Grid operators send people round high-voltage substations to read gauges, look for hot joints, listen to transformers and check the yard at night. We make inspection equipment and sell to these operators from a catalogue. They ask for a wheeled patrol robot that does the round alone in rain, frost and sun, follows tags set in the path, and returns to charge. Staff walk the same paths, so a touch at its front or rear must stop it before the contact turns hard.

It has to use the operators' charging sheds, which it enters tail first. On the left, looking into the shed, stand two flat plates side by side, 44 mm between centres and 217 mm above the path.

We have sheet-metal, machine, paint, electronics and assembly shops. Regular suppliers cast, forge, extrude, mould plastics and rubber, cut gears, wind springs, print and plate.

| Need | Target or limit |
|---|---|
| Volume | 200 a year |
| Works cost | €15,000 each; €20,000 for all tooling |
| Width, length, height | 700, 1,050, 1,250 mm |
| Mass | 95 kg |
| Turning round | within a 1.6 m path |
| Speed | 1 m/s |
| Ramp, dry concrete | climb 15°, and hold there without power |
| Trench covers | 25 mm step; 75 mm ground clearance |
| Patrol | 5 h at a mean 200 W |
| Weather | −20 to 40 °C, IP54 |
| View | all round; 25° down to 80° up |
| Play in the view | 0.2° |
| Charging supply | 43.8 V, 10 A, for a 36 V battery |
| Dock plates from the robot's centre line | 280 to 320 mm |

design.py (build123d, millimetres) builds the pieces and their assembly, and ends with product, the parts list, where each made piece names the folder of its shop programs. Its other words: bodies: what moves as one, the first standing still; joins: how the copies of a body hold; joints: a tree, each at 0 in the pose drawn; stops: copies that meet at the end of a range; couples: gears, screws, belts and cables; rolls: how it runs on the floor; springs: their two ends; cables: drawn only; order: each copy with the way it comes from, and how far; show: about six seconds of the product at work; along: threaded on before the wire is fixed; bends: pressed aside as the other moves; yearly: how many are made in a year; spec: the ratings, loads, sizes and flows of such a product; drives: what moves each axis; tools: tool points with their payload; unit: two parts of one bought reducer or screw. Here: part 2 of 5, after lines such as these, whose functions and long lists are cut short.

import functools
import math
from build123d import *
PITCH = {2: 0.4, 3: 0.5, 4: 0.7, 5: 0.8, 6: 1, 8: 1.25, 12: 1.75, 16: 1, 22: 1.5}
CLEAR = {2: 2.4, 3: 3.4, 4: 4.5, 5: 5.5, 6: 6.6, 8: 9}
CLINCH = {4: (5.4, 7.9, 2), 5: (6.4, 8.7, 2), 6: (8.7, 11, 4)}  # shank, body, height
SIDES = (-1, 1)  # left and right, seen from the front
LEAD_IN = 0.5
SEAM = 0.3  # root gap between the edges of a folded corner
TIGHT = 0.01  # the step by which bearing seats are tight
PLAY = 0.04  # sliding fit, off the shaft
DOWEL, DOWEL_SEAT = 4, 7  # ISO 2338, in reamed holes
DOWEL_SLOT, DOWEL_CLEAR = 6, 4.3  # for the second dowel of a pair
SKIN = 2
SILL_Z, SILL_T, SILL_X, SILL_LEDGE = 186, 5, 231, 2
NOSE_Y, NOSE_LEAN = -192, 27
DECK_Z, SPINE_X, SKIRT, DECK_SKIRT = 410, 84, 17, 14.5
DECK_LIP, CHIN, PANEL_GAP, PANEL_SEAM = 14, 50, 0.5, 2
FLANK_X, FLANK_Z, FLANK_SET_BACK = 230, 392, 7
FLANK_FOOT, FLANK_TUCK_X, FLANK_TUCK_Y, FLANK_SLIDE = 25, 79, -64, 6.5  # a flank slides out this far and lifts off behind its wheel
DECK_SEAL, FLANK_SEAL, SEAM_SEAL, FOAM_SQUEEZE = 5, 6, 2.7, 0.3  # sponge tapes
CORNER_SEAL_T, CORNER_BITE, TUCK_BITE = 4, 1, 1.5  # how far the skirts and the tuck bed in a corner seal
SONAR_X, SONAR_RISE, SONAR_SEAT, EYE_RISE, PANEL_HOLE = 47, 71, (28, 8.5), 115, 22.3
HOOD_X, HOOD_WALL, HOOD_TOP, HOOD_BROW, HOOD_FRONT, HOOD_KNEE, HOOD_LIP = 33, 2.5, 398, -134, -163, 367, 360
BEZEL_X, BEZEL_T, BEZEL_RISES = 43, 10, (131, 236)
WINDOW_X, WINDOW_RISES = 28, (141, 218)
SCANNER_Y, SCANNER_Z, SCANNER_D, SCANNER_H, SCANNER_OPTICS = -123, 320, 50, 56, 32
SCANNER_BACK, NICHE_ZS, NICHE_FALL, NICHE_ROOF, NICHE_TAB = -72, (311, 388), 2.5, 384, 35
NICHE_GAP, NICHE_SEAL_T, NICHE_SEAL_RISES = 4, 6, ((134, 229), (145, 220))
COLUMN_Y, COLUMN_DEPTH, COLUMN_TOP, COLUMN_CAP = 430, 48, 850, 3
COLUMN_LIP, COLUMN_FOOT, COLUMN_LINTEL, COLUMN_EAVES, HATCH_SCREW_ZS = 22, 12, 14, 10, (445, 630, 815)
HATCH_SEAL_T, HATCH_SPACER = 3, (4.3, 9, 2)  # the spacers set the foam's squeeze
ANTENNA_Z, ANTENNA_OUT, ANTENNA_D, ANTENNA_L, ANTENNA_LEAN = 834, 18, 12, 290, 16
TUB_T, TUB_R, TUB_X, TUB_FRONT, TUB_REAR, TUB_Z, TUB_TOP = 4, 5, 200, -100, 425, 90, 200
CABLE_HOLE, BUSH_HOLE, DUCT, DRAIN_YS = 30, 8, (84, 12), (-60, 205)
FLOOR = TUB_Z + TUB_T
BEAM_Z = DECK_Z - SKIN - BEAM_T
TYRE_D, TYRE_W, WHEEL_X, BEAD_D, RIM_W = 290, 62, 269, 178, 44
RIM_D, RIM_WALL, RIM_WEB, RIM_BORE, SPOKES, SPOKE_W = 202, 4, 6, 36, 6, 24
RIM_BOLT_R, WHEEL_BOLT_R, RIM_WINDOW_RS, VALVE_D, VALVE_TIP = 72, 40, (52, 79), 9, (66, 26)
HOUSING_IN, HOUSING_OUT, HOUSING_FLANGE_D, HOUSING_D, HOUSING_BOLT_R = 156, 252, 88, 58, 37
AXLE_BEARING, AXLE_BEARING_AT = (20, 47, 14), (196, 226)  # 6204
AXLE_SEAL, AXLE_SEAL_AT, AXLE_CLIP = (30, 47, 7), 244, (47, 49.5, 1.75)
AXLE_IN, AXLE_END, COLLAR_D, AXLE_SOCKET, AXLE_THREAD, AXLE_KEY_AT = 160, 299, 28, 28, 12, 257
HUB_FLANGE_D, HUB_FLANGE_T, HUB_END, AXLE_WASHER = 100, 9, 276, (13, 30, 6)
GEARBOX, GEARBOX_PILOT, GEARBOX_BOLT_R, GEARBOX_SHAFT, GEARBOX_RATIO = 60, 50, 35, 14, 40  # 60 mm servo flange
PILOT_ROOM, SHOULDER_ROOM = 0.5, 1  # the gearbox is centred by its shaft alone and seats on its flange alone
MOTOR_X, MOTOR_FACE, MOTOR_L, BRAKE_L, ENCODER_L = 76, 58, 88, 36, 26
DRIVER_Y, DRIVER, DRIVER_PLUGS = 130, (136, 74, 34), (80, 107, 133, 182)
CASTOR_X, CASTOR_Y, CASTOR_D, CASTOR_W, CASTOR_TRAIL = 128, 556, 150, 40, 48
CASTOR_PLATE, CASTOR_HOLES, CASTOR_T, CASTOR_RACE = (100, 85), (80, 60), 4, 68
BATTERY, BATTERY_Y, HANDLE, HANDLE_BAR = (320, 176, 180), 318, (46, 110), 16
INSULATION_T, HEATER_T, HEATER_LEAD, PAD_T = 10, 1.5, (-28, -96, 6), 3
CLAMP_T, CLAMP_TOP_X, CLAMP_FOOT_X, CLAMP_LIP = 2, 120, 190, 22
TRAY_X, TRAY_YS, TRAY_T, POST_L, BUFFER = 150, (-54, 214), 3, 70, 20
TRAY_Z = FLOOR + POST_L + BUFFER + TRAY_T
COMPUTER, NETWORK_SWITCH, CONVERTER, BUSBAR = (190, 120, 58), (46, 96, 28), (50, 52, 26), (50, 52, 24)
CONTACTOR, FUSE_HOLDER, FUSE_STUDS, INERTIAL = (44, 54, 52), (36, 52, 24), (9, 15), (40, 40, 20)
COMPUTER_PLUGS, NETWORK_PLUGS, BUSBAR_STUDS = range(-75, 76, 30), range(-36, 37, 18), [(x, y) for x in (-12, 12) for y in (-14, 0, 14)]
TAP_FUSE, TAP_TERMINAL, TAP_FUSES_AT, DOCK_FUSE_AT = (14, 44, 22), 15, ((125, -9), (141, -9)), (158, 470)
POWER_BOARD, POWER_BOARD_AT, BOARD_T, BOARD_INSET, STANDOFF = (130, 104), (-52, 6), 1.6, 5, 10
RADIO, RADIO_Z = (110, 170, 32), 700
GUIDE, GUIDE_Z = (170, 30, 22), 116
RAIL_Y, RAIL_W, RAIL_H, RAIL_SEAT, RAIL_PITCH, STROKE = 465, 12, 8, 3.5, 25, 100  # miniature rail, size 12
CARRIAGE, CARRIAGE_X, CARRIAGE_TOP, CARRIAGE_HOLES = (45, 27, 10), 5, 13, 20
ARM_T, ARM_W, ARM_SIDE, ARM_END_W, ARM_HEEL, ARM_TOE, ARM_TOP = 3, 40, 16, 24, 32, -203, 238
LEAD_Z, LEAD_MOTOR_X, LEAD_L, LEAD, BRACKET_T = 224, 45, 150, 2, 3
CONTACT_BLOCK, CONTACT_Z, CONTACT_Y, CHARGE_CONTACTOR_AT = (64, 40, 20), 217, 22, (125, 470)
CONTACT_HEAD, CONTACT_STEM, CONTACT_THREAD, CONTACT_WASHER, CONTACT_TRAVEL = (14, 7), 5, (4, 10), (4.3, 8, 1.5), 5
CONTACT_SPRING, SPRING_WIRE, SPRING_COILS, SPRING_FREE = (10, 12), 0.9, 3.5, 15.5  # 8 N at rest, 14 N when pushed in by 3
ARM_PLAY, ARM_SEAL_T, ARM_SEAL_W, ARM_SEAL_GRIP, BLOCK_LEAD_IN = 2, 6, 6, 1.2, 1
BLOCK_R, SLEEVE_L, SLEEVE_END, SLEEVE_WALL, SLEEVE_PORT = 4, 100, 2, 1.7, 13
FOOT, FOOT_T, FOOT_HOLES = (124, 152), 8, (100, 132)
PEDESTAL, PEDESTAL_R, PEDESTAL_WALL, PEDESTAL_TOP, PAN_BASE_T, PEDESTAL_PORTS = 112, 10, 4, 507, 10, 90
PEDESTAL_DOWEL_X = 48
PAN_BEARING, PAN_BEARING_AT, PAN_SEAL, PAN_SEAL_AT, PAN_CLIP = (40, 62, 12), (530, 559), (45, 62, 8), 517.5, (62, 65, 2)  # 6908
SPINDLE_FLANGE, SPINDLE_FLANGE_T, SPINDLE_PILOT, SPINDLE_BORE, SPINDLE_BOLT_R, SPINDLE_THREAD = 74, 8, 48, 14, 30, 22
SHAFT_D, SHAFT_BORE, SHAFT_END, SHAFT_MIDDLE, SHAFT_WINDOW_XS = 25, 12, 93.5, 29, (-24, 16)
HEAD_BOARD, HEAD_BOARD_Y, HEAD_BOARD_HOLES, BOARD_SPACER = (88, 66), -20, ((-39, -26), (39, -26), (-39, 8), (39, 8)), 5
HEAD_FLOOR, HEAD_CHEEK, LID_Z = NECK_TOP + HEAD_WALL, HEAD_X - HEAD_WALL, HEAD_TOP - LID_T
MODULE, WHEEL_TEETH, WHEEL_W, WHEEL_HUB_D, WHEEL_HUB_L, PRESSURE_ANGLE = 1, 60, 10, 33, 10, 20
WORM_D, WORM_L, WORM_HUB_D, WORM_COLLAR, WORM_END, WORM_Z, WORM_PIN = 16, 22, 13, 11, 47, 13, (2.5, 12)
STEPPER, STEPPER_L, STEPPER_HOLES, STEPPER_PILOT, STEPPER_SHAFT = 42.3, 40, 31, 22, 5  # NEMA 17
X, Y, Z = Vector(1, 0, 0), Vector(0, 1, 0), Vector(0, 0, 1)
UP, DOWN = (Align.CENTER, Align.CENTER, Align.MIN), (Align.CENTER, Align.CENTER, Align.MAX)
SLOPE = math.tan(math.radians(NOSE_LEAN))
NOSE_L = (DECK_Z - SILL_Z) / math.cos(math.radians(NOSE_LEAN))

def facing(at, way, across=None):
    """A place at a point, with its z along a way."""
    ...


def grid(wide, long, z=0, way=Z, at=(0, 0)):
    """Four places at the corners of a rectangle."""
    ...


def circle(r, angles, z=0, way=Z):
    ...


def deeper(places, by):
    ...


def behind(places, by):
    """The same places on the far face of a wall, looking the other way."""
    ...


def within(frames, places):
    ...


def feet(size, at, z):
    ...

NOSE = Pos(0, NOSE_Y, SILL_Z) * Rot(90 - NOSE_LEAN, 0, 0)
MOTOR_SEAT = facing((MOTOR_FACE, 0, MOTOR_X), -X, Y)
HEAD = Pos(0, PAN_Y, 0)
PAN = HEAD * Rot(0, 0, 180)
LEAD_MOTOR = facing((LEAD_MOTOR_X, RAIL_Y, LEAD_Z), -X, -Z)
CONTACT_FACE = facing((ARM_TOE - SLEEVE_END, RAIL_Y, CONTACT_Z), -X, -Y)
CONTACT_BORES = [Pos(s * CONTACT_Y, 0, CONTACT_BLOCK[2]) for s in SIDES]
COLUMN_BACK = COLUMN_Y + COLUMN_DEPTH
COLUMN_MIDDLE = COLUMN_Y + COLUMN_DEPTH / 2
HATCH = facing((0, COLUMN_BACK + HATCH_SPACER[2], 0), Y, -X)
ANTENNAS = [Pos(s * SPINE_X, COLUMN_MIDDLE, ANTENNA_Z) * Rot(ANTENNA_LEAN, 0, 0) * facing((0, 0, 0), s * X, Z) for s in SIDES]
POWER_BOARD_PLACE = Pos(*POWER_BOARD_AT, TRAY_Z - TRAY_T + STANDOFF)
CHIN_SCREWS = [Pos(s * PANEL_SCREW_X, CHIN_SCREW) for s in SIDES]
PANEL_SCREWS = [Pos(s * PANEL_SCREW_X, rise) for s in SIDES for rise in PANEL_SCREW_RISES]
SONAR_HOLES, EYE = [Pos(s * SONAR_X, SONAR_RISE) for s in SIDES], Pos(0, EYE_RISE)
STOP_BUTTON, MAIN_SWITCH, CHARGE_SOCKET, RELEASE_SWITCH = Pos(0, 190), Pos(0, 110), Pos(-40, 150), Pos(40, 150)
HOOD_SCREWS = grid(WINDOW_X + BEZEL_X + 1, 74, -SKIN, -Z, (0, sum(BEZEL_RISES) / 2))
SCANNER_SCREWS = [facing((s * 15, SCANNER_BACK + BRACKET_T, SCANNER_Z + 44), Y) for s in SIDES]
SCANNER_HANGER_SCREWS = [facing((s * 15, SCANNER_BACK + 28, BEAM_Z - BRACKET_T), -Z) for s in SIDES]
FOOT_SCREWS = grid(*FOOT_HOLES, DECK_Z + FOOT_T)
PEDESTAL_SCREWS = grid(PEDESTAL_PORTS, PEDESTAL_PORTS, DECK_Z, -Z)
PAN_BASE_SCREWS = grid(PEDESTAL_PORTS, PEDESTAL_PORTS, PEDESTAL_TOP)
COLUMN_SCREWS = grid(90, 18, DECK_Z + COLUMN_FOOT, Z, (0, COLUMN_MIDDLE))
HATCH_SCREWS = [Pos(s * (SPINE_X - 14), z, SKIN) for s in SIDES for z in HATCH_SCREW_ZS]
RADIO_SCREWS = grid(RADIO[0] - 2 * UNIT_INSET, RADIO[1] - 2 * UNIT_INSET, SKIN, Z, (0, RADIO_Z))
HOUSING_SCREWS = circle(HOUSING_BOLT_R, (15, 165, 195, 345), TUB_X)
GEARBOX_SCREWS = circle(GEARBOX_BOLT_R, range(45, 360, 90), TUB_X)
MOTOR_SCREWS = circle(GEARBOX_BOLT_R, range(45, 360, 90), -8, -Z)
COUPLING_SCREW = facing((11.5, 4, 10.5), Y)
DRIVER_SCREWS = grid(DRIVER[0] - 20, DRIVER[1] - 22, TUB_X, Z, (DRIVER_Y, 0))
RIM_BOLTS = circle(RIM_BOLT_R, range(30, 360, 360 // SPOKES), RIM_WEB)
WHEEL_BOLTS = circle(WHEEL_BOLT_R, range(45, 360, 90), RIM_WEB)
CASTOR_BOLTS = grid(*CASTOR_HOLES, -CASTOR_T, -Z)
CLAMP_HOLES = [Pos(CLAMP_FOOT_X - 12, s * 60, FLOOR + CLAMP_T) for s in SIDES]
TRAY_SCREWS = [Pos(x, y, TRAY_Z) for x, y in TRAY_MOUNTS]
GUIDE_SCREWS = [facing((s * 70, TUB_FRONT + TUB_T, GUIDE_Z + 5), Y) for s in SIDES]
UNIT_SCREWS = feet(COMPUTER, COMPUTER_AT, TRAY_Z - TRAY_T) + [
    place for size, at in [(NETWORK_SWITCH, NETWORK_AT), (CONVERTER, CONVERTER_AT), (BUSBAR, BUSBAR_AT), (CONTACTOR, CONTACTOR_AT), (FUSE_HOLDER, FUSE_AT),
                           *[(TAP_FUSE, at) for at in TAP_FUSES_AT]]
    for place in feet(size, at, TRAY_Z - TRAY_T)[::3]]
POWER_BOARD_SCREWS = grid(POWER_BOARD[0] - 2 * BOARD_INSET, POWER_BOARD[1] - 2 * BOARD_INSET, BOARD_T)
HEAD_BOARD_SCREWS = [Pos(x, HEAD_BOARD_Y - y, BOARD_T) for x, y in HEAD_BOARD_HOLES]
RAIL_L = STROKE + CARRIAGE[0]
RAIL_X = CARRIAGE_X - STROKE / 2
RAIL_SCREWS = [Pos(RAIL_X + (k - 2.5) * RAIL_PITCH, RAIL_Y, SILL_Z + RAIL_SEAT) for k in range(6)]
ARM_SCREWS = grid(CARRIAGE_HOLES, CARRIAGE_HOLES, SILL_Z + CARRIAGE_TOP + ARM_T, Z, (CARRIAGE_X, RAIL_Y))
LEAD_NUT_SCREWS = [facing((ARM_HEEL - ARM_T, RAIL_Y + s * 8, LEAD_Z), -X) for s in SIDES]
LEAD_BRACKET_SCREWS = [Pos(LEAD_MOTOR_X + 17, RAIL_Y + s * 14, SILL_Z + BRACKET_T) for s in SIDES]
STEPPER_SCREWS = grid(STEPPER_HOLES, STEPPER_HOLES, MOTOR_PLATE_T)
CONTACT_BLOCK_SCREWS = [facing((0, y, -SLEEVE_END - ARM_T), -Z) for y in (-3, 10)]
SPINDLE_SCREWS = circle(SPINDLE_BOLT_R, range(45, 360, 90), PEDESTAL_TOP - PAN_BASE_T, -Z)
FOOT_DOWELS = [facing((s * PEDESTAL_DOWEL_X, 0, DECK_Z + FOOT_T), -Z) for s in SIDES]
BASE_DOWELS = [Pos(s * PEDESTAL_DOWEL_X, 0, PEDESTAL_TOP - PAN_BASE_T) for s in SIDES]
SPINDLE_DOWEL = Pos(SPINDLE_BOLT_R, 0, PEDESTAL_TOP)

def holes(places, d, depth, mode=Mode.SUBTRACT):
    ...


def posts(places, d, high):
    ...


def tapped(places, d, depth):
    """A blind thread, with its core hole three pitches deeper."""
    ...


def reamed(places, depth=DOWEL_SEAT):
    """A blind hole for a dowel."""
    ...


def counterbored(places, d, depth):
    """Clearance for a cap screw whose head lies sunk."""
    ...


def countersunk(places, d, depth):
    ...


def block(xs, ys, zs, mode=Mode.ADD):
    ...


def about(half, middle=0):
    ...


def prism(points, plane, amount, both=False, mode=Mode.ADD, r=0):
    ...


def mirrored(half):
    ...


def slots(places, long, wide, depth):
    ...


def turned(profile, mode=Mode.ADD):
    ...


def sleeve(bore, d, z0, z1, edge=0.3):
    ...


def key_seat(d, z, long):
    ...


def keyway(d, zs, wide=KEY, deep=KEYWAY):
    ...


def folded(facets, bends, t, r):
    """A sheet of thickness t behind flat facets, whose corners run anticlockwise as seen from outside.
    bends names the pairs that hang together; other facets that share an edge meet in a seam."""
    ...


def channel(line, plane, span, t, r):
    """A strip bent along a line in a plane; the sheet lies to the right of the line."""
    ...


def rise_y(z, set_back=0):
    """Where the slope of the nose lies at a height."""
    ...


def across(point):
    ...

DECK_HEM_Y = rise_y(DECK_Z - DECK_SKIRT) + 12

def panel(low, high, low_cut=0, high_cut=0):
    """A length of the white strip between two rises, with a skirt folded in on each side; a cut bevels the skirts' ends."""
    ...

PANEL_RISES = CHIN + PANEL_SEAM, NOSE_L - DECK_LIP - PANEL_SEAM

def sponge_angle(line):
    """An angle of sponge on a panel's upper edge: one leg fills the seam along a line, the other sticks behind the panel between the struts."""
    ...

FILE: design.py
def make_chin_seal():
    """It runs on round both corners, along the skirts and past the flank seals."""
    with BuildPart() as seal:
        sponge_angle(mirrored([(-SPINE_X, -SKIRT), (-SPINE_X, 0)]))
    return seal.part


def make_corner_seal():
    """Glued on the side of a strut, it fills the corner between the skirts of panel and deck. The seam, deck and flank seals all end on it."""
    def on_nose(rise, depth):
        return tuple((NOSE * Pos(0, rise, -depth)).position)[1:]

    low, top, end = PANEL_RISES[1] - CORNER_BITE, FLANK_Z + DECK_SEAL, FLANK_TUCK_Y + CORNER_BITE
    along_panel = [on_nose(low - SKIRT * SLOPE, SKIRT), on_nose(low - 2 * SKIN * SLOPE, 2 * SKIN), on_nose(low - 2 * SKIN * SLOPE, 0)]
    along_deck = [on_nose(NOSE_L - DECK_LIP + TUCK_BITE, 0), (DECK_HEM_Y, top), (end, top)]
    with BuildPart() as seal:
        prism(along_panel + along_deck + [(end, along_panel[0][1])], Plane.YZ, CORNER_SEAL_T / 2, both=True, r=0.5)
    return seal.part


def make_chin_panel():
    with BuildPart() as chin:
        panel(2.5, CHIN, low_cut=SKIRT * SLOPE)
        holes(CHIN_SCREWS, CLEAR[4], SKIN)
    return chin.part


def sonar_slots():
    slots(within(SONAR_HOLES, [Pos(0, SKIN * SLOPE / 2) * Rot(0, 0, 90)]), PANEL_HOLE + 4, PANEL_HOLE, SKIN)


def make_nose_panel():
    with BuildPart() as nose:
        panel(*PANEL_RISES, high_cut=SKIRT * SLOPE)
        holes(PANEL_SCREWS, CLEAR[4], SKIN)
        holes([EYE], PANEL_HOLE, SKIN)
        sonar_slots()
        holes(HOOD_SCREWS, CLEAR[3], SKIN)
        prism(mirrored([(WINDOW_X, rise) for rise in WINDOW_RISES]), Plane.XY, -SKIN, mode=Mode.SUBTRACT, r=2)
    return nose.part


def make_tail_panel():
    with BuildPart() as tail:
        panel(*PANEL_RISES, high_cut=SKIRT * SLOPE)
        holes(PANEL_SCREWS, CLEAR[4], SKIN)
        holes([STOP_BUTTON, MAIN_SWITCH, CHARGE_SOCKET, RELEASE_SWITCH], PANEL_HOLE, SKIN)  # IEC 60947-5-1, 22 mm
        sonar_slots()
    return tail.part


def make_sonar_seat():
    """A wedge on each face of the nose panel holds a sonar level."""
    with BuildPart() as seat:
        turned(sleeve(PANEL_HOLE, SONAR_SEAT[0], *about(SONAR_SEAT[1])))
        split(bisect_by=Plane(Rot(-NOSE_LEAN, 0, 0)), keep=Keep.TOP)
    return seat.part


def make_scanner_hood():
    def side(wall):
        return [(SCANNER_BACK, HOOD_LIP - wall), (HOOD_FRONT + wall, HOOD_LIP - wall), (HOOD_FRONT + wall, HOOD_KNEE - wall / 2), (HOOD_BROW + wall / 2, HOOD_TOP - wall), (SCANNER_BACK, HOOD_TOP - wall)]
    with BuildPart() as hood:
        prism(side(0), Plane.YZ, HOOD_X, both=True)
        fillet(hood.edges().filter_by(lambda e: e.center().Z > HOOD_LIP and e.center().Y < SCANNER_BACK), 4)
        split(bisect_by=Plane(NOSE), keep=Keep.TOP)
        prism(mirrored([(BEZEL_X, rise) for rise in BEZEL_RISES]), Plane(NOSE), BEZEL_T, r=5)
        prism(side(HOOD_WALL), Plane.YZ, WINDOW_X, both=True, mode=Mode.SUBTRACT)
        prism(mirrored([(WINDOW_X, rise) for rise in (WINDOW_RISES[0], WINDOW_RISES[0] + 54)]), Plane(NOSE), BEZEL_T, mode=Mode.SUBTRACT)
        _, y, z = (NOSE * Pos(0, WINDOW_RISES[0])).position
        prism([(y, z), (y - 15, z - 1), (y - 15, z + 10)], Plane.YZ, WINDOW_X, both=True, mode=Mode.SUBTRACT)  # the sill falls outward
        holes(within([NOSE], deeper(HOOD_SCREWS, SKIN)), 2.3, BEZEL_T - 1.5)
    return hood.part


def niche_rim(z):
    return rise_y(z, (SKIN + NICHE_GAP) / math.cos(math.radians(NOSE_LEAN)))


def make_scanner_hanger():
    """A niche that hangs from the beam and closes the body behind the scanner's window. Its seams are TIG welded tight, and its floor drains out of the window."""
    x, y, top = WINDOW_X + BRACKET_T, SCANNER_BACK + BRACKET_T, BEAM_Z - BRACKET_T
    low, high, toe, tab = (x, y, NICHE_ZS[0] + NICHE_FALL), (x, y, top), (x, niche_rim(NICHE_ZS[0] + BRACKET_T / 2), NICHE_ZS[0]), (SCANNER_D / 2, y + NICHE_TAB, top)
    side = [low, high, (x, niche_rim(NICHE_ZS[1]), NICHE_ZS[1]), toe]
    facets = {"back": [across(low), across(high), high, low], "right": side, "left": [across(p) for p in side[::-1]],
              "floor": [across(low), low, toe, across(toe)], "tab": [high, across(high), across(tab), tab]}
    with BuildPart() as hanger:
        folded(facets, [{"back", other} for other in ("right", "left", "floor", "tab")], BRACKET_T, BRACKET_T)
        slots([facing((0, y, SCANNER_Z + 18), Y)], 26, 12, BRACKET_T)  # for the plugs
        slots([place * Rot(0, 0, 90) for place in SCANNER_SCREWS], 7, CLEAR[4], BRACKET_T)  # levels the scan plane
        holes(SCANNER_HANGER_SCREWS, CLEAR[5], BRACKET_T)
    return hanger.part


def make_niche_roof():
    with BuildPart() as roof:
        block(about(WINDOW_X), (niche_rim(NICHE_ROOF), SCANNER_BACK), (NICHE_ROOF - BRACKET_T, NICHE_ROOF))
        fillet(roof.edges().filter_by(Axis.Z).group_by(Axis.Y)[-1], BRACKET_T)
    return roof.part


def make_niche_seal():
    """Glued round the window, behind the nose panel; the niche's rim beds in it."""
    with BuildPart() as seal:
        for x, rises, mode in zip((BEZEL_X + 3, WINDOW_X - 1), NICHE_SEAL_RISES, (Mode.ADD, Mode.SUBTRACT)):
            prism(mirrored([(x, rise) for rise in rises]), Plane.XY.offset(-SKIN), -NICHE_SEAL_T, mode=mode, r=2)
        holes(deeper(HOOD_SCREWS, -NICHE_SEAL_T), 6.5, NICHE_SEAL_T)
    return seal.part


def make_column():
    half = [(SPINE_X, COLUMN_Y), (SPINE_X, COLUMN_BACK), (SPINE_X - COLUMN_LIP, COLUMN_BACK)]
    with BuildPart() as column:
        channel(half[::-1] + [(-x, y) for x, y in half], Plane.XY, (DECK_Z, COLUMN_TOP), SKIN, SKIN)
        holes(ANTENNAS, 16.2, SKIN)
        holes(within([HATCH], deeper(HATCH_SCREWS, SKIN + HATCH_SPACER[2])), CLINCH[4][0], SKIN)
    return column.part


def make_column_cap():
    with BuildPart() as cap:
        prism(mirrored([(SPINE_X, COLUMN_Y - 1), (SPINE_X, COLUMN_BACK + COLUMN_EAVES)]), Plane.XY.offset(COLUMN_TOP), COLUMN_CAP, r=4)
    return cap.part


def make_column_lintel():
    """It joins the column's lips at the top, as a land for the hatch seal."""
    with BuildPart() as lintel:
        block(about(SPINE_X - COLUMN_LIP), (COLUMN_TOP - COLUMN_LINTEL, COLUMN_TOP), (0, SKIN))
    return lintel.part


def make_column_foot():
    with BuildPart() as foot:
        prism(mirrored([(SPINE_X - SKIN, COLUMN_Y + SKIN), (SPINE_X - SKIN, COLUMN_BACK - SKIN)]), Plane.XY.offset(DECK_Z), COLUMN_FOOT, r=3)
        block(about(SPINE_X - COLUMN_LIP - SEAM), (COLUMN_MIDDLE, COLUMN_BACK), (DECK_Z, DECK_Z + COLUMN_FOOT))  # a land for the hatch seal
        holes(COLUMN_SCREWS, 7, COLUMN_FOOT)
        holes([Pos(0, COLUMN_MIDDLE, DECK_Z + COLUMN_FOOT)], CABLE_HOLE - 10, COLUMN_FOOT)
    return foot.part


def make_column_hatch():
    with BuildPart() as hatch:
        prism(mirrored([(SPINE_X - 3, DECK_Z + 1), (SPINE_X - 3, COLUMN_TOP - 1)]), Plane.XY, SKIN, r=3)
        holes(HATCH_SCREWS + RADIO_SCREWS, CLEAR[4], SKIN)
    return hatch.part


def make_hatch_seal():
    with BuildPart() as seal:
        prism(mirrored([(SPINE_X - 5, z) for z in (DECK_Z + 1, COLUMN_TOP - 1)]), Plane.XY, -HATCH_SEAL_T, r=3)
        prism(mirrored([(SPINE_X - COLUMN_LIP, z) for z in (DECK_Z + COLUMN_FOOT, COLUMN_TOP - COLUMN_LINTEL)]), Plane.XY, -HATCH_SEAL_T, mode=Mode.SUBTRACT, r=3)
        holes(deeper(HATCH_SCREWS, SKIN), HATCH_SPACER[1], HATCH_SEAL_T)
    return seal.part


# ================================================================ wheel drive
def clip_groove(clip, z0):
    bore, groove, t = clip
    return [(bore / 2, z0 + t + 0.1), (groove / 2, z0 + t + 0.1), (groove / 2, z0), (bore / 2, z0)]


AXLE_CLIP_AT = AXLE_BEARING_AT[1] + AXLE_BEARING[2]
HOUSING_SEAT, HOUSING_RECESS = AXLE_BEARING[1] / 2, (GEARBOX_PILOT + PILOT_ROOM) / 2
HOUSING = [(HOUSING_RECESS, HOUSING_IN, LEAD_IN), (HOUSING_FLANGE_D / 2, HOUSING_IN, 1), (HOUSING_FLANGE_D / 2, TUB_X - TUB_T, 1), (HOUSING_D / 2, TUB_X - TUB_T),
           (HOUSING_D / 2, HOUSING_OUT, 1), (HOUSING_SEAT, HOUSING_OUT, 0.8), *clip_groove(AXLE_CLIP, AXLE_CLIP_AT), (HOUSING_SEAT, AXLE_BEARING_AT[0]),
           (HOUSING_SEAT - 3, AXLE_BEARING_AT[0]), (HOUSING_SEAT - 3, HOUSING_IN + 4), (HOUSING_RECESS, HOUSING_IN + 4)]


def make_hub_housing():
    with BuildPart() as housing:
        turned(HOUSING)
        tapped(deeper(HOUSING_SCREWS, TUB_T), 6, 14)
        holes(GEARBOX_SCREWS, CLEAR[5], TUB_X - HOUSING_IN)
    return housing.part


def thread_relief(d, z):
    """The groove in which a thread runs out against a shoulder at z."""
    r, wide = d / 2 - 0.75 * PITCH[d], 2 * PITCH[d]
    return [(r, z), (r, z + wide), (d / 2, z + wide)]


JOURNAL = AXLE_BEARING[0] / 2
AXLE = [(GEARBOX_SHAFT / 2, AXLE_IN, LEAD_IN), (COLLAR_D / 2, AXLE_IN, LEAD_IN), (COLLAR_D / 2, AXLE_BEARING_AT[0], LEAD_IN), (JOURNAL + TIGHT / 2, AXLE_BEARING_AT[0]),
        (JOURNAL + TIGHT / 2, AXLE_CLIP_AT), (JOURNAL - PLAY / 2, AXLE_CLIP_AT + 1), (JOURNAL - PLAY / 2, HUB_END - 4, LEAD_IN), *thread_relief(AXLE_THREAD, HUB_END - 4),
        (AXLE_THREAD / 2, AXLE_END, 1.2), (0, AXLE_END), (0, AXLE_IN + AXLE_SOCKET), (GEARBOX_SHAFT / 2, AXLE_IN + AXLE_SOCKET)]
AXLE_CHIP_HOLE = facing((COLLAR_D / 2, 0, AXLE_IN + AXLE_SOCKET - 3.5), X)


def make_axle():
    with BuildPart() as axle:
        turned(AXLE)
        key_seat(2 * JOURNAL, AXLE_KEY_AT, 25)
        keyway(GEARBOX_SHAFT, (AXLE_IN, AXLE_CHIP_HOLE.position.Z), 5, 2.3)
        holes([AXLE_CHIP_HOLE], 6, COLLAR_D / 2)  # the broach runs out here
    return axle.part


AXLE_SPACER = sleeve(2 * JOURNAL + 0.1, 26, AXLE_BEARING_AT[0] + AXLE_BEARING[2], AXLE_BEARING_AT[1])


def make_axle_spacer():
    with BuildPart() as spacer:
        turned(AXLE_SPACER)
    return spacer.part


HUB_FACE = WHEEL_X - RIM_WEB
HUB_TAPS = circle(WHEEL_BOLT_R, range(45, 360, 90), HUB_FACE)
HUB = [(JOURNAL, AXLE_CLIP_AT, LEAD_IN), (AXLE_SEAL[0] / 2 - 1, AXLE_CLIP_AT), (AXLE_SEAL[0] / 2, AXLE_CLIP_AT + 3), (AXLE_SEAL[0] / 2, HUB_FACE - HUB_FLANGE_T),
       (HUB_FLANGE_D / 2, HUB_FACE - HUB_FLANGE_T, LEAD_IN), (HUB_FLANGE_D / 2, HUB_FACE, LEAD_IN), (RIM_BORE / 2 - PLAY, HUB_FACE), (RIM_BORE / 2 - PLAY, HUB_END, 1), (JOURNAL, HUB_END, LEAD_IN)]


def make_wheel_hub():
    with BuildPart() as hub:
        turned(HUB)
        keyway(2 * JOURNAL, (AXLE_CLIP_AT, HUB_END))
        holes(HUB_TAPS, 8, HUB_FLANGE_T)
    return hub.part


RIM = [(RIM_BORE / 2, 0, LEAD_IN), (BEAD_D / 2, 0, LEAD_IN), (BEAD_D / 2, RIM_W / 2), (RIM_D / 2, RIM_W / 2, 1.5), (RIM_D / 2, RIM_W / 2 + RIM_WALL, 1.5),
       (BEAD_D / 2 - RIM_WALL + 2, RIM_W / 2 + RIM_WALL, 1.5), (BEAD_D / 2 - RIM_WALL - 3, RIM_WEB), (RIM_BORE / 2, RIM_WEB, LEAD_IN)]


def make_rim_half():
    with BuildPart() as rim:
        turned(RIM)
        with BuildSketch() as windows:
            Circle(RIM_WINDOW_RS[1])
            Circle(RIM_WINDOW_RS[0], mode=Mode.SUBTRACT)
            with PolarLocations(RIM_BOLT_R, SPOKES, 180 / SPOKES):
                Rectangle(RIM_BOLT_R, SPOKE_W, mode=Mode.SUBTRACT)
            fillet(windows.vertices(), 7)
        extrude(amount=RIM_WEB, mode=Mode.SUBTRACT)
        block((RIM_WINDOW_RS[1] - 5, BEAD_D / 2), about(VALVE_D / 2), (0, VALVE_D / 2), Mode.SUBTRACT)  # half of the valve's hole
        holes(RIM_BOLTS, CLEAR[6], RIM_WEB)
        holes(WHEEL_BOLTS, CLEAR[8], RIM_WEB)
    return rim.part


def make_tyre():
    r, bead, w, flange = TYRE_D / 2, BEAD_D / 2, TYRE_W / 2, RIM_D / 2
    with BuildPart() as tyre:
        with BuildSketch(Plane.XZ):
            with BuildLine():
                Polyline((bead, 0), (bead, RIM_W / 2), (flange + 1, RIM_W / 2))
                ThreePointArc((flange + 1, RIM_W / 2), (r - 25, w), (r - 6, w - 4))
                RadiusArc((r - 6, w - 4), (r, 0), 2 * w)
                mirror(about=Plane.XZ)
            make_face()
            with Locations(((r + bead) / 2 + 1, 0)):  # the air in the tube
                Ellipse((r - bead) / 2 - 7, RIM_W / 2 - 1, mode=Mode.SUBTRACT)
            with Locations(*[(r - abs(z) / 8, z) for z in (-18, -6, 6, 18)]):  # grooves between the ribs
                Rectangle(7, 3, mode=Mode.SUBTRACT)
        revolve(axis=Axis.Z)
        with BuildLine(Plane.XZ) as stem:  # a bent valve, TR87, looks out through a window of the rim
            FilletPolyline((bead + 1, 0), (VALVE_TIP[0], 0), VALVE_TIP, radius=8)
        with BuildSketch(Plane.YZ.offset(bead + 1)):
            Circle((VALVE_D - 1) / 2)
        sweep(path=stem.wire())
    return tyre.part


GEARBOX_TAPS, GEARBOX_FLANGE_TAPS = within([MOTOR_SEAT], deeper(MOTOR_SCREWS, 8)), deeper(GEARBOX_SCREWS, TUB_X - HOUSING_IN)


def make_gearbox():
    """Right-angle planetary reducer with a 60 mm servo flange at each end."""
    with BuildPart() as case:
        prism(mirrored([(GEARBOX / 2, y) for y in about(GEARBOX / 2)]), Plane.XY.offset(HOUSING_IN), -8, r=3)
        posts([Pos(0, 0, HOUSING_IN)], GEARBOX_PILOT, 3)
        posts([Pos(0, 0, MOTOR_X)], GEARBOX, HOUSING_IN - MOTOR_X)
        holes([Pos(0, 0, MOTOR_X)], GEARBOX - 2, GEARBOX / 2, Mode.ADD)
        posts([facing((0, 0, MOTOR_X), X)], 46, MOTOR_FACE)
        prism(mirrored([(GEARBOX / 2, MOTOR_X + z) for z in about(GEARBOX / 2)]), Plane.YZ.offset(MOTOR_FACE), -14, r=3)
        holes(GEARBOX_FLANGE_TAPS, 5, 8)
        holes([Pos(0, 0, HOUSING_IN + 3)], 17.4, HOUSING_IN + 15.2 - MOTOR_X)
        holes([Pos(0, 0, HOUSING_IN - 19.8)], 44.4, 12.4)
        for d, depth in ((GEARBOX_PILOT, 4), (38, 17), (26.4, 36), (14.4, MOTOR_FACE)):
            holes([facing((MOTOR_FACE, 0, MOTOR_X), X)], d, depth)
        holes(deeper([MOTOR_SEAT * COUPLING_SCREW], -GEARBOX), 8, GEARBOX)  # for the key
        holes(GEARBOX_TAPS, 5, 14)
    return case.part


def make_gearbox_output():
    with BuildPart() as shaft:
        shoulder, r = AXLE_IN - SHOULDER_ROOM, GEARBOX_SHAFT / 2 - TIGHT
        turned([(0, MOTOR_X - 12), (8.5, MOTOR_X - 12), (8.5, shoulder), (r, shoulder), (r, AXLE_IN + 26, LEAD_IN), (0, AXLE_IN + 26)])
        block((0, GEARBOX_SHAFT / 2 + 2), about(2.5), (AXLE_IN + 2, AXLE_IN + 23))  # its key
        holes([Pos(0, 0, HOUSING_IN - 20)], 44, 12, Mode.ADD)  # planet carrier
    return shaft.part


def make_gearbox_input():
    with BuildPart() as hub:  # the bevel pinion, with a slit hub for the motor's shaft
        turned([(GEARBOX_SHAFT / 2, 5, LEAD_IN), (17, 5), (17, 16), (13, 16), (13, 35.8), (7, 35.8), (7, MOTOR_FACE - 9.5, 2), (0, MOTOR_FACE - 9.5), (0, 31), (GEARBOX_SHAFT / 2, 31)])
        block((0, 17), about(0.75), (5, 26), Mode.SUBTRACT)
        counterbored([COUPLING_SCREW], 4, 4)
        holes([COUPLING_SCREW], 4, 20)
    return hub.part


def make_wheel_motor():
    with BuildPart() as stator:
        prism(mirrored([(GEARBOX / 2, y) for y in about(GEARBOX / 2)]), Plane.XY, -8, r=3)
        posts([Pos()], GEARBOX_PILOT, 3)
        servo_body(8, MOTOR_L)
        block(about(10), (GEARBOX / 2, GEARBOX / 2 + 12), (8 - MOTOR_L, 30 - MOTOR_L))  # keyed plug, on the side away from the driver
        holes(MOTOR_SCREWS, CLEAR[5], 8)
        holes([Pos(0, 0, 3)], GEARBOX_SHAFT + 0.4, MOTOR_L + 3)
        holes([Pos(0, 0, -16)], 32, MOTOR_L - 32)
    return stator.part


def servo_body(z0, z1):
    with BuildSketch(Plane.XY.offset(-z0)) as section:
        Rectangle(GEARBOX, GEARBOX)
        chamfer(section.vertices(), 17.5)
    extrude(section.sketch, amount=z0 - z1)


def make_wheel_rotor():
    with BuildPart() as rotor:
        turned([(0, 30), (GEARBOX_SHAFT / 2, 30, LEAD_IN), (GEARBOX_SHAFT / 2, -16.2), (15.5, -16.2), (15.5, 16.2 - MOTOR_L), (GEARBOX_SHAFT / 2, 16.2 - MOTOR_L), (GEARBOX_SHAFT / 2, 1 - MOTOR_L), (0, 1 - MOTOR_L)])
    return rotor.part


def make_wheel_brake():
    with BuildPart() as brake:
        servo_body(MOTOR_L, MOTOR_L + BRAKE_L)
        block(about(6), (GEARBOX / 2, GEARBOX / 2 + 8), about(6, -MOTOR_L - BRAKE_L / 2))  # keyed plug
    return brake.part


def make_wheel_encoder():
    with BuildPart() as encoder:
        holes([Pos(0, 0, -MOTOR_L - BRAKE_L)], GEARBOX - 4, ENCODER_L, Mode.ADD)
        fillet(encoder.edges().sort_by(Axis.Z)[0], 4)
        block(about(7), (20, GEARBOX / 2 + 10), about(7, -MOTOR_L - BRAKE_L - 8))  # keyed plug
    return encoder.part


def make_castor_plate():
    with BuildPart() as plate:
        prism(mirrored([(CASTOR_PLATE[0] / 2, y) for y in about(CASTOR_PLATE[1] / 2)]), Plane.XY, -CASTOR_T, r=10)
        holes(CASTOR_BOLTS, CLEAR[8], CASTOR_T)
        turned([(0, -4), (25, -4), (31, -10), (7, -10), (7, -22.2), (10, -22.2), (8, -26), (0, -26)])  # upper race and king pin
    return plate.part


CASTOR_AXLE = Vector(0, CASTOR_TRAIL, CASTOR_D / 2 - (SILL_Z - SILL_T))


def make_castor_fork():
    crown, hub = -18, CASTOR_W / 2 + 4
    with BuildPart() as fork:
        with BuildSketch(Plane.YZ):
            with Locations((CASTOR_AXLE.Y, CASTOR_AXLE.Z)):
                Circle(15)
            with Locations((0, crown - 7)):
                Rectangle(CASTOR_RACE, 14)
            make_hull()
        extrude(amount=hub + CASTOR_T, both=True)
        block(about(hub), about(CASTOR_D), (-CASTOR_D, crown - CASTOR_T), Mode.SUBTRACT)
        turned([(0, crown), (CASTOR_RACE / 2, crown), (31, -10.2), (0, -10.2)])  # lower race
        holes([Pos()], 14.2, 30)
        holes([facing(CASTOR_AXLE + X * (hub + 9), X)], 12, 2 * hub + 18, Mode.ADD)
        for s in SIDES:
            with BuildSketch(Plane(facing(CASTOR_AXLE + X * s * (hub + CASTOR_T), s * X))):
                RegularPolygon(9, 6, major_radius=False)
            extrude(amount=4)
    return fork.part


def make_castor_wheel():
    r, w = CASTOR_D / 2, CASTOR_W / 2
    with BuildPart() as wheel:
        half = [(6.1, w + 3.8), (13, w + 3.8), (13, 7), (r - 25, 7), (r - 23, w), (r, w)]
        turned(half + [(x, -z) for x, z in half[::-1]])
        fillet([e for e in wheel.edges().filter_by(GeomType.CIRCLE) if e.radius > r - 1], 8)
    return wheel.part


# ================================================================ supply and electronics
HEATER_Z = FLOOR + INSULATION_T
BATTERY_Z = HEATER_Z + HEATER_T
CLAMP_TOP = BATTERY_Z + BATTERY[2] + PAD_T - 0.8 + CLAMP_T  # squeezes the foam pad


def make_battery_clamp():
    """It holds one end of the pack, and lifts out beside the beam."""
    x, y, knee, foot = BATTERY[0] / 2 + 1 + CLAMP_T, BATTERY[1] / 2 + 1 + CLAMP_T, CLAMP_TOP - CLAMP_LIP, FLOOR + CLAMP_T
    other = lambda points: [(a, -b, c) for a, b, c in points[::-1]]
    both = lambda points: points + other(points)
    lip = [(CLAMP_TOP_X, y, CLAMP_TOP), (x, y, CLAMP_TOP), (x, y, knee), (CLAMP_TOP_X, y, knee)]
    facets = {"top": both([lip[1], lip[0]]), "rear lip": lip, "front lip": other(lip), "wall": both([(x, y - 8, foot), lip[2], lip[1]]), "foot": both([(CLAMP_FOOT_X, y - 8, foot), (x, y - 8, foot)])}
    with BuildPart() as clamp:
        folded(facets, [{"top", name} for name in ("rear lip", "front lip", "wall")] + [{"wall", "foot"}], CLAMP_T, CLAMP_T)
        holes(CLAMP_HOLES, 7, CLAMP_T)
    return clamp.part


def make_battery_pad():
    with BuildPart() as pad:
        block((CLAMP_TOP_X + 2, BATTERY[0] / 2 - 4), about(BATTERY[1] / 2 - 6), (0, PAD_T))
        fillet(pad.edges().filter_by(Axis.Z), 5)
    return pad.part


def make_battery_insulation():
    """It keeps the mat's heat out of the tub: 60 W hold the cells some 30 K above the air."""
    with BuildPart() as slab:
        prism(mirrored([(BATTERY[0] / 2 - 2, y) for y in about(BATTERY[1] / 2 - 2)]), Plane.XY, INSULATION_T, r=5)
    return slab.part


def make_battery():
    with BuildPart() as pack:
        Box(*BATTERY, align=UP)
        fillet(pack.edges(), 4)
        for s in SIDES:  # a handle across each upper end
            x, z = BATTERY[0] / 2, BATTERY[2]
            block((s * (x - HANDLE[0]), s * x), about(HANDLE[1] / 2), (z - HANDLE[0], z), Mode.SUBTRACT)
            extrude(Plane.XZ * rounded(HANDLE_BAR, HANDLE_BAR, 5, (s * (x - HANDLE_BAR / 2), z - HANDLE_BAR / 2)), HANDLE[1] / 2, both=True)
        block((70, 130), (-BATTERY[1] / 2 - 4, 0), (118, 144))  # keyed power plug
        block((-142, -122), (-BATTERY[1] / 2 - 4, 0), (124, 138))  # plug of the management system
    return pack.part


def make_battery_heater():
    with BuildPart() as mat:
        block(about(BATTERY[0] / 2 - 5), about(BATTERY[1] / 2 - 5), (0, HEATER_T))
        block(about(10, HEATER_LEAD[0]), (HEATER_LEAD[1] - 5, 0), (0, HEATER_T))
        block(about(10, HEATER_LEAD[0]), about(5, HEATER_LEAD[1]), (0, HEATER_LEAD[2]))  # thermostat and lead
    return mat.part


TRAY_SLOTS = [Pos(x, y, TRAY_Z) for x, y in ((-122, DRIVER_PLUGS[0]), (0, 70), (122, DRIVER_PLUGS[0]))]


def make_tray():
    with BuildPart() as tray:
        prism(mirrored([(TRAY_X, y) for y in TRAY_YS]), Plane.XY.offset(TRAY_Z), -TRAY_T, r=8)
        holes(TRAY_SCREWS, CLEAR[6], TRAY_T)
        holes(UNIT_SCREWS, CLEAR[4], TRAY_T)
        holes(within([POWER_BOARD_PLACE], deeper(POWER_BOARD_SCREWS, BOARD_T)), 4.2, STANDOFF)
        slots(TRAY_SLOTS, 44, 14, TRAY_T)  # cable ways
    return tray.part


def make_power_board():
    with BuildPart() as board:
        prism(mirrored([(POWER_BOARD[0] / 2, y) for y in about(POWER_BOARD[1] / 2)]), Plane.XY, BOARD_T, r=3)
        holes(POWER_BOARD_SCREWS, 3.2, BOARD_T)
    return board.part

def make_head_board():
    with BuildPart() as board:
        prism(mirrored([(HEAD_BOARD[0] / 2, y) for y in about(HEAD_BOARD[1] / 2)]), Plane.XY, BOARD_T, r=3)
        holes(HEAD_BOARD_SCREWS, 3.2, BOARD_T)
    return board.part


def unit_feet(size, count=2):
    return feet(size, (0, 0), 0)[::3 if count == 2 else 1]


def finned(size, fins, deep):
    """The case of a bought unit, with cooling fins along y."""
    block(about(size[0] / 2), about(size[1] / 2), (0, size[2]))
    with Locations((0, 0, size[2])), GridLocations(size[0] / (fins + 1), 1, fins, 1):
        Box(size[0] / (fins + 1) / 2, size[1], deep, align=DOWN, mode=Mode.SUBTRACT)


def make_computer():
    with BuildPart() as case:
        finned(COMPUTER, 18, 12)
        for x in COMPUTER_PLUGS:  # supply, network and serial plugs
            block(about(9, x), (-COMPUTER[1] / 2 - 8, 0), (22, 36))
        holes(unit_feet(COMPUTER, 4), 4, 8)
    return case.part


def make_network_switch():
    with BuildPart() as case:
        Box(*NETWORK_SWITCH, align=UP)
        for y in NETWORK_PLUGS:  # the supply plug, three RJ45 and one plug for both single pairs
            block(about(6), about(6, y), (0, NETWORK_SWITCH[2] + 8))
        holes(unit_feet(NETWORK_SWITCH), 4, 8)
    return case.part


def make_converter():
    with BuildPart() as case:
        finned(CONVERTER, 7, 8)
        block(about(16), about(5), (0, CONVERTER[2] + 4))  # terminal block
        holes(unit_feet(CONVERTER), 4, 8)
    return case.part


def make_busbar():
    with BuildPart() as bar:
        Box(*BUSBAR[:2], 12, align=UP)
        posts([Pos(x, y) for x, y in BUSBAR_STUDS], 8, BUSBAR[2])
        holes(unit_feet(BUSBAR), 4, 8)
    return bar.part


def make_contactor():
    with BuildPart() as case:
        Box(*CONTACTOR[:2], 10, align=UP)
        posts([Pos()], 40, CONTACTOR[2] - 10)
        posts([Pos(s * 10, 0) for s in SIDES], 10, CONTACTOR[2])  # main terminals
        holes(unit_feet(CONTACTOR), 4, 8)
    return case.part


def make_fuse_holder():
    with BuildPart() as case:
        Box(*FUSE_HOLDER[:2], FUSE_HOLDER[2] - 8, align=UP)
        posts(grid(2 * FUSE_STUDS[0], 2 * FUSE_STUDS[1]), 10, FUSE_HOLDER[2])  # studs
        for s in SIDES:  # the charging and the main fuse
            block(about(6, s * FUSE_STUDS[0]), about(FUSE_STUDS[1]), (0, FUSE_HOLDER[2] - 3))
        block(about(FUSE_STUDS[0]), about(4, FUSE_STUDS[1]), (0, FUSE_HOLDER[2] - 2))  # a strap joins their rear studs
        holes(unit_feet(FUSE_HOLDER), 4, 8)
    return case.part


def make_tap_fuse():
    with BuildPart() as holder:
        Box(*TAP_FUSE[:2], TAP_FUSE[2] - 6, align=UP)
        block(about(5), about(10), (0, TAP_FUSE[2]))  # the carrier pulls out with the fuse
        posts([Pos(0, s * TAP_TERMINAL) for s in SIDES], 8, TAP_FUSE[2])  # shrouded terminals
        holes(unit_feet(TAP_FUSE), 4, 8)
    return holder.part


def make_inertial_unit():
    with BuildPart() as case:
        Box(*INERTIAL, align=UP)
        fillet(case.edges().filter_by(Axis.Z), 3)
        holes(unit_feet(INERTIAL, 4), 4, 8)
    return case.part


def make_wheel_driver():
    with BuildPart() as case:
        block(about(DRIVER[0] / 2, DRIVER_Y), about(DRIVER[1] / 2), (TUB_X - TUB_T - DRIVER[2], TUB_X - TUB_T))
        for x in DRIVER_PLUGS:  # supply, bus, motor and encoder
            block(about(11, x), about(7), (TUB_X - TUB_T - DRIVER[2] - 8, TUB_X - TUB_T))
        holes(deeper(DRIVER_SCREWS, TUB_T), 4, 8)
    return case.part


def make_guide_sensor():
    with BuildPart() as case:
        block(about(GUIDE[0] / 2), (TUB_FRONT - GUIDE[2], TUB_FRONT), about(GUIDE[1] / 2, GUIDE_Z))
        fillet(case.edges().filter_by(Axis.Y), 3)
        holes(deeper(GUIDE_SCREWS, TUB_T), 4, 8)
    return case.part


def make_radio():
    with BuildPart() as case:
        block(about(RADIO[0] / 2), about(RADIO[1] / 2, RADIO_Z), (-RADIO[2], 0))
        fillet(case.edges().filter_by(Axis.Z), 4)
        holes(deeper(RADIO_SCREWS, SKIN), 4, 8)
    return case.part


def make_antenna():
    """A whip on a right-angle type N bulkhead."""
    with BuildPart() as antenna:
        turned([(0, -12), (8, -12, LEAD_IN), (8, 0), (10, 0), (10, 4), (7, 4), (7, ANTENNA_OUT + 10), (5, ANTENNA_OUT + 10), (5, ANTENNA_OUT + 15, 1), (0, ANTENNA_OUT + 15)])
        posts([facing((0, 0, ANTENNA_OUT), X)], ANTENNA_D + 1, 26)
        posts([facing((0, 0, ANTENNA_OUT), X)], ANTENNA_D, ANTENNA_L)
        fillet(antenna.edges().sort_by(Axis.X)[-1], 4)
    return antenna.part


def make_scanner():
    with BuildPart() as case:
        posts([Pos(0, SCANNER_Y, SCANNER_Z + SCANNER_OPTICS)], SCANNER_D, SCANNER_H - SCANNER_OPTICS)
        block(about(SCANNER_D / 2), (SCANNER_Y, SCANNER_BACK), (SCANNER_Z + SCANNER_OPTICS, SCANNER_Z + SCANNER_H))
        block(about(16), (SCANNER_Y + 22, SCANNER_BACK), (SCANNER_Z + 8, SCANNER_Z + SCANNER_OPTICS))  # plugs
        holes(deeper(SCANNER_SCREWS, BRACKET_T), 4, 8)
        holes([Pos(0, SCANNER_Y, SCANNER_Z + SCANNER_OPTICS)], 12, SCANNER_OPTICS - 12, Mode.ADD)
        posts([Pos(0, SCANNER_Y, SCANNER_Z)], SCANNER_D + 2, 12)  # the grey cap under the optics
        chamfer(case.edges().filter_by(GeomType.CIRCLE).sort_by(Axis.Z)[0], 2)
    return case.part


def make_scanner_optics():
    with BuildPart() as optics:
        turned([(6, 12), (SCANNER_D / 2 - 5, 12), (SCANNER_D / 2 - 3, SCANNER_OPTICS), (6, SCANNER_OPTICS)])
    return optics.part


def barrel(long):
    """The M22 barrel of a panel fitting."""
    turned([(0, 0), (11, 0), (11, -long, 1), (0, -long)])


def make_sonar():
    with BuildPart() as sonar:
        barrel(34)
        turned([(0, 0), (13, 0), (13, 3, 1), (9, 3), (9, 1.5), (0, 1.5)])
    return sonar.part


def make_navigation_camera():
    with BuildPart() as camera:
        barrel(30)
        prism(mirrored([(12.5, y) for y in about(14)]), Plane.XY, 4, r=5)
        holes([Pos(0, s * 6.5, 4) for s in SIDES], 10, 1.5)
    return camera.part


def make_stop_button():
    with BuildPart() as button:
        barrel(48)
        turned([(0, 0), (15, 0), (15, 8, 1), (9, 8), (9, 16), (20, 16, 1), (20, 28, 5), (0, 28)])
    return button.part


def make_main_switch():
    """Its body lies behind the panel, its nut in front."""
    with BuildPart() as switch:
        prism(mirrored([(22, y) for y in about(22)]), Plane.XY.offset(-SKIN), SKIN - 48, r=5)
        turned([(0, 10), (11, 10, 1), (11, -SKIN), (0, -SKIN)])
        block(about(3), about(10), (10, 24))
    return switch.part


def make_release_switch():
    """A button that springs back, sunk in its collar so that nothing leaning on the tail holds it down."""
    with BuildPart() as switch:
        barrel(44)
        turned([(0, 0), (14.5, 0), (14.5, 12, 1), (11.5, 12), (11.5, 9), (0, 9)])
    return switch.part


def make_charge_socket():
    with BuildPart() as socket:
        barrel(26)
        turned([(0, 0), (15, 0), (15, 3), (13, 3), (13, 14, 1.5), (0, 14)])
    return socket.part


# ================================================================ charging arm
def make_charge_arm():
    """A channel whose ends stand up: the heel for the lead nut, the toe for the contacts."""
    z, (front, rear), inset = SILL_Z + CARRIAGE_TOP, about(ARM_W / 2, RAIL_Y), (ARM_W - ARM_END_W) / 2
    floor = [Vector(x, y, z) for x, y in ((ARM_TOE, front), (ARM_TOE, rear), (ARM_HEEL, rear), (ARM_HEEL, front))]
    walls = {"toe": (ARM_TOP - 4 - z, inset), "rear": (ARM_SIDE, ARM_SIDE), "heel": (ARM_TOP - z, inset), "front": (ARM_SIDE, ARM_SIDE)}  # height, and how far its ends lean in
    facets = {"floor": floor}
    for (name, (high, lean)), a, b in zip(walls.items(), floor, floor[1:] + floor[:1]):
        along = (b - a).normalized()
        facets[name] = [b, a, a + along * lean + Z * high, b - along * lean + Z * high]
    with BuildPart() as arm:
        folded(facets, [{"floor", name} for name in walls], ARM_T, ARM_T + 1)
        holes(ARM_SCREWS + LEAD_NUT_SCREWS, CLEAR[3], ARM_T)
        holes([facing((ARM_HEEL, RAIL_Y, LEAD_Z), X)], 10.4, ARM_T)
        holes(within([CONTACT_FACE], CONTACT_BLOCK_SCREWS), CLEAR[4], ARM_T)
    return arm.part


def make_lead_bracket():
    x = LEAD_MOTOR_X - BRACKET_T
    with BuildPart() as bracket:
        channel([(x + 30, SILL_Z), (x, SILL_Z), (x, LEAD_Z + 22)], Plane.XZ, about(22, -RAIL_Y), BRACKET_T, BRACKET_T)
        holes(LEAD_BRACKET_SCREWS, CLEAR[4], BRACKET_T)
        holes(within([LEAD_MOTOR], STEPPER_SCREWS), CLEAR[3], BRACKET_T)
        holes(deeper([LEAD_MOTOR], -BRACKET_T), STEPPER_PILOT + 0.4, BRACKET_T)
    return bracket.part


CONTACT_L, SPRING_SEAT = CONTACT_BLOCK[2] + CONTACT_TRAVEL, CONTACT_HEAD[1] + CONTACT_SPRING[1]  # from the contact's face
BLOCK_TAPS = deeper(CONTACT_BLOCK_SCREWS, SLEEVE_END + ARM_T)
CONTACT_STEPS = CONTACT_HEAD, (CONTACT_SPRING[0] + 1, SPRING_SEAT - CONTACT_TRAVEL), (CONTACT_STEM, CONTACT_BLOCK[2])
CONTACT = [(0, 0), (CONTACT_HEAD[0] / 2 - 0.15, 0, 1.5), (CONTACT_HEAD[0] / 2 - 0.15, CONTACT_HEAD[1], 0.3), (CONTACT_STEM / 2 - 0.05, CONTACT_HEAD[1]), (CONTACT_STEM / 2 - 0.05, CONTACT_L),
           *thread_relief(CONTACT_THREAD[0], CONTACT_L), (CONTACT_THREAD[0] / 2, CONTACT_L + CONTACT_THREAD[1], LEAD_IN), (0, CONTACT_L + CONTACT_THREAD[1])]


def make_arm_sleeve():
    """It carries the block's section back along the arm, so the flank's window stays filled, and sealed, over the whole stroke. The block's screws clamp its end wall."""
    wide, high, _ = CONTACT_BLOCK
    with BuildPart() as cover:
        extrude(rounded(wide, high, BLOCK_R), SLEEVE_L, -Z)
        extrude(Pos(0, 0, -SLEEVE_END) * rounded(wide - 2 * SLEEVE_WALL, high - 2 * SLEEVE_WALL, BLOCK_R - SLEEVE_WALL), SLEEVE_L, -Z, mode=Mode.SUBTRACT)
        holes(deeper(CONTACT_BORES, CONTACT_BLOCK[2]), SLEEVE_PORT, SLEEVE_END)
        holes(deeper(CONTACT_BLOCK_SCREWS, ARM_T), CLEAR[4], SLEEVE_END)
    return cover.part


def make_contact_block():
    with BuildPart() as insulator:
        extrude(rounded(*CONTACT_BLOCK[:2], BLOCK_R), CONTACT_BLOCK[2])
        chamfer(insulator.edges().group_by(Axis.Z)[-1], BLOCK_LEAD_IN)  # leads the arm seal on as the flank is fitted
        for d, depth in CONTACT_STEPS:
            holes(CONTACT_BORES, d, depth)
        tapped(BLOCK_TAPS, 4, 12)
    return insulator.part


def make_contact():
    """A sprung plunger, face and stud in one; two nuts clamp the lead's lug between them, so no plastic carries the joint's pressure."""
    with BuildPart() as contact:
        turned(CONTACT)
    return contact.part


def make_contact_spring():
    with BuildPart() as spring:
        posts([Pos()], *CONTACT_SPRING)
        holes([Pos(0, 0, CONTACT_SPRING[1])], CONTACT_SPRING[0] - 2 * SPRING_WIRE, CONTACT_SPRING[1])
    return spring.part


def make_rail():
    with BuildPart() as rail:
        block(about(RAIL_L / 2, RAIL_X), about(RAIL_W / 2, RAIL_Y), (SILL_Z, SILL_Z + RAIL_H))
        for s in SIDES:  # ball grooves
            block(about(RAIL_L, RAIL_X), about(1, RAIL_Y + s * RAIL_W / 2), about(1, SILL_Z + 5.5), Mode.SUBTRACT)
        counterbored(RAIL_SCREWS, 3, RAIL_H)
    return rail.part


def make_carriage():
    with BuildPart() as carriage:
        block(about(CARRIAGE[0] / 2, CARRIAGE_X), about(CARRIAGE[1] / 2, RAIL_Y), (SILL_Z + CARRIAGE_TOP - CARRIAGE[2], SILL_Z + CARRIAGE_TOP))
        block(about(RAIL_L, RAIL_X), about(RAIL_W / 2 + 0.05, RAIL_Y), (SILL_Z, SILL_Z + RAIL_H + 0.05), Mode.SUBTRACT)
        for s in SIDES:  # ball rows
            block(about(CARRIAGE[0] / 2, CARRIAGE_X), about(0.9, RAIL_Y + s * RAIL_W / 2), about(0.95, SILL_Z + 5.5))
        holes(deeper(ARM_SCREWS, ARM_T), 3, 4)
    return carriage.part


def make_lead_screw():
    with BuildPart() as screw:  # Tr8 x 2, the motor's own shaft
        turned([(0, 3 - STEPPER_L), (2.5, 3 - STEPPER_L), (2.5, 3), (4, 3), (4, LEAD_L, 1), (0, LEAD_L)])
    return screw.part


def make_lead_nut():
    z = LEAD_MOTOR_X - ARM_HEEL
    with BuildPart() as nut:
        turned([(4.05, z - 3.5), (11, z - 3.5), (11, z), (5.1, z), (5.1, z + 11.5, 0.3), (4.05, z + 11.5)])
        holes(circle(8, (90, 270), z), 3, 3.5)
    return nut.part


def make_limit_switch():
    with BuildPart() as switch:
        block(about(12), about(6), (0, 8))
        holes([Pos(s * 8, -1, 8) for s in SIDES], CLEAR[3], 8)
    return switch.part


# ================================================================ pedestal, neck and head
def make_pedestal_foot():
    with BuildPart() as foot:
        prism(mirrored([(FOOT[0] / 2, y) for y in about(FOOT[1] / 2)]), Plane.XY.offset(DECK_Z), FOOT_T, r=10)
        holes(FOOT_SCREWS, CLEAR[8], FOOT_T)
        countersunk(PEDESTAL_SCREWS, 5, FOOT_T)
        holes(behind(FOOT_DOWELS[:1], 0), DOWEL, FOOT_T)
        holes(behind(FOOT_DOWELS[1:], 0), DOWEL_CLEAR, FOOT_T)  # the right dowel passes on to its slot in the beam
        holes([Pos(0, 0, DECK_Z + FOOT_T)], CABLE_HOLE, FOOT_T)
    return foot.part


def ported(outside, inside, ports, d):
    """The section of an extruded tube, with a boss for a screw at each port."""
    with BuildSketch() as room:
        add(inside)
        with GridLocations(*ports, 2, 2):
            Circle(d / 2, mode=Mode.SUBTRACT)
        add(room.faces().sort_by(SortBy.AREA)[-1], mode=Mode.REPLACE)
        fillet(room.vertices(), 1)
    return outside - room.sketch


def rounded(wide, high, r, at=(0, 0)):
    with BuildSketch() as sketch:
        with Locations(at):
            RectangleRounded(wide, high, r)
    return sketch.sketch


def pedestal_section():
    with BuildSketch() as room:
        Rectangle(PEDESTAL - 2 * PEDESTAL_WALL, PEDESTAL - 2 * PEDESTAL_WALL)
        with GridLocations(2 * PEDESTAL_DOWEL_X, 1, 2, 1):
            Circle(7, mode=Mode.SUBTRACT)
    return ported(rounded(PEDESTAL, PEDESTAL, PEDESTAL_R), room.sketch, (PEDESTAL_PORTS, PEDESTAL_PORTS), 16)


PEDESTAL_ZS = DECK_Z + FOOT_T, PEDESTAL_TOP - PAN_BASE_T
PEDESTAL_TAPS = deeper(PEDESTAL_SCREWS, FOOT_T) + deeper(PAN_BASE_SCREWS, PAN_BASE_T)


def make_pedestal():
    with BuildPart() as pedestal:
        extrude(Pos(0, 0, PEDESTAL_ZS[0]) * pedestal_section(), PEDESTAL_ZS[1] - PEDESTAL_ZS[0], Z)
        tapped(PEDESTAL_TAPS, 5, 13)
        reamed(FOOT_DOWELS + BASE_DOWELS)
    return pedestal.part


def make_pan_base():
    with BuildPart() as base:
        extrude(Pos(0, 0, PEDESTAL_TOP) * rounded(PEDESTAL, PEDESTAL, PEDESTAL_R), PAN_BASE_T, -Z)
        holes([Pos(0, 0, PEDESTAL_TOP)], SPINDLE_PILOT, PAN_BASE_T)
        holes(PAN_BASE_SCREWS, CLEAR[5], PAN_BASE_T)
        holes(SPINDLE_SCREWS, CLEAR[6], PAN_BASE_T)
        reamed([SPINDLE_DOWEL] + behind(BASE_DOWELS[:1], 0))
        slots(behind(BASE_DOWELS[1:], 0), DOWEL_SLOT, DOWEL, DOWEL_SEAT)
    return base.part


PAN_TOP = PAN_BEARING_AT[1] + PAN_BEARING[2]
PAN_WHEEL_Z = HEAD_FLOOR + WORM_Z
PAN_NUT_Z = PAN_WHEEL_Z + WHEEL_W / 2
PAN_KEY_AT, SPINDLE_TOP = PAN_NUT_Z - 11, PAN_NUT_Z + 7.5
SPINDLE = [(SPINDLE_BORE / 2, PEDESTAL_TOP - 3, LEAD_IN), (SPINDLE_PILOT / 2 - PLAY, PEDESTAL_TOP - 3, LEAD_IN), (SPINDLE_PILOT / 2 - PLAY, PEDESTAL_TOP), (SPINDLE_FLANGE / 2, PEDESTAL_TOP, LEAD_IN),
           (SPINDLE_FLANGE / 2, PEDESTAL_TOP + SPINDLE_FLANGE_T, LEAD_IN), (PAN_SEAL[0] / 2, PEDESTAL_TOP + SPINDLE_FLANGE_T), (PAN_SEAL[0] / 2, PAN_BEARING_AT[0] - 3), (PAN_SEAL[0] / 2 - 1, PAN_BEARING_AT[0]),
           (PAN_BEARING[0] / 2, PAN_BEARING_AT[0]), (PAN_BEARING[0] / 2, PAN_TOP - 1, 0.8), (SHAFT_D / 2 - PLAY / 2, PAN_TOP - 1), (SHAFT_D / 2 - PLAY / 2, PAN_NUT_Z - 2, LEAD_IN),
           *thread_relief(SPINDLE_THREAD, PAN_NUT_Z - 2), (SPINDLE_THREAD / 2, SPINDLE_TOP, 1), (SPINDLE_BORE / 2, SPINDLE_TOP, 1)]
SPINDLE_DOWEL_HOLE = PAN.inverse() * HEAD * behind([SPINDLE_DOWEL], 0)[0]
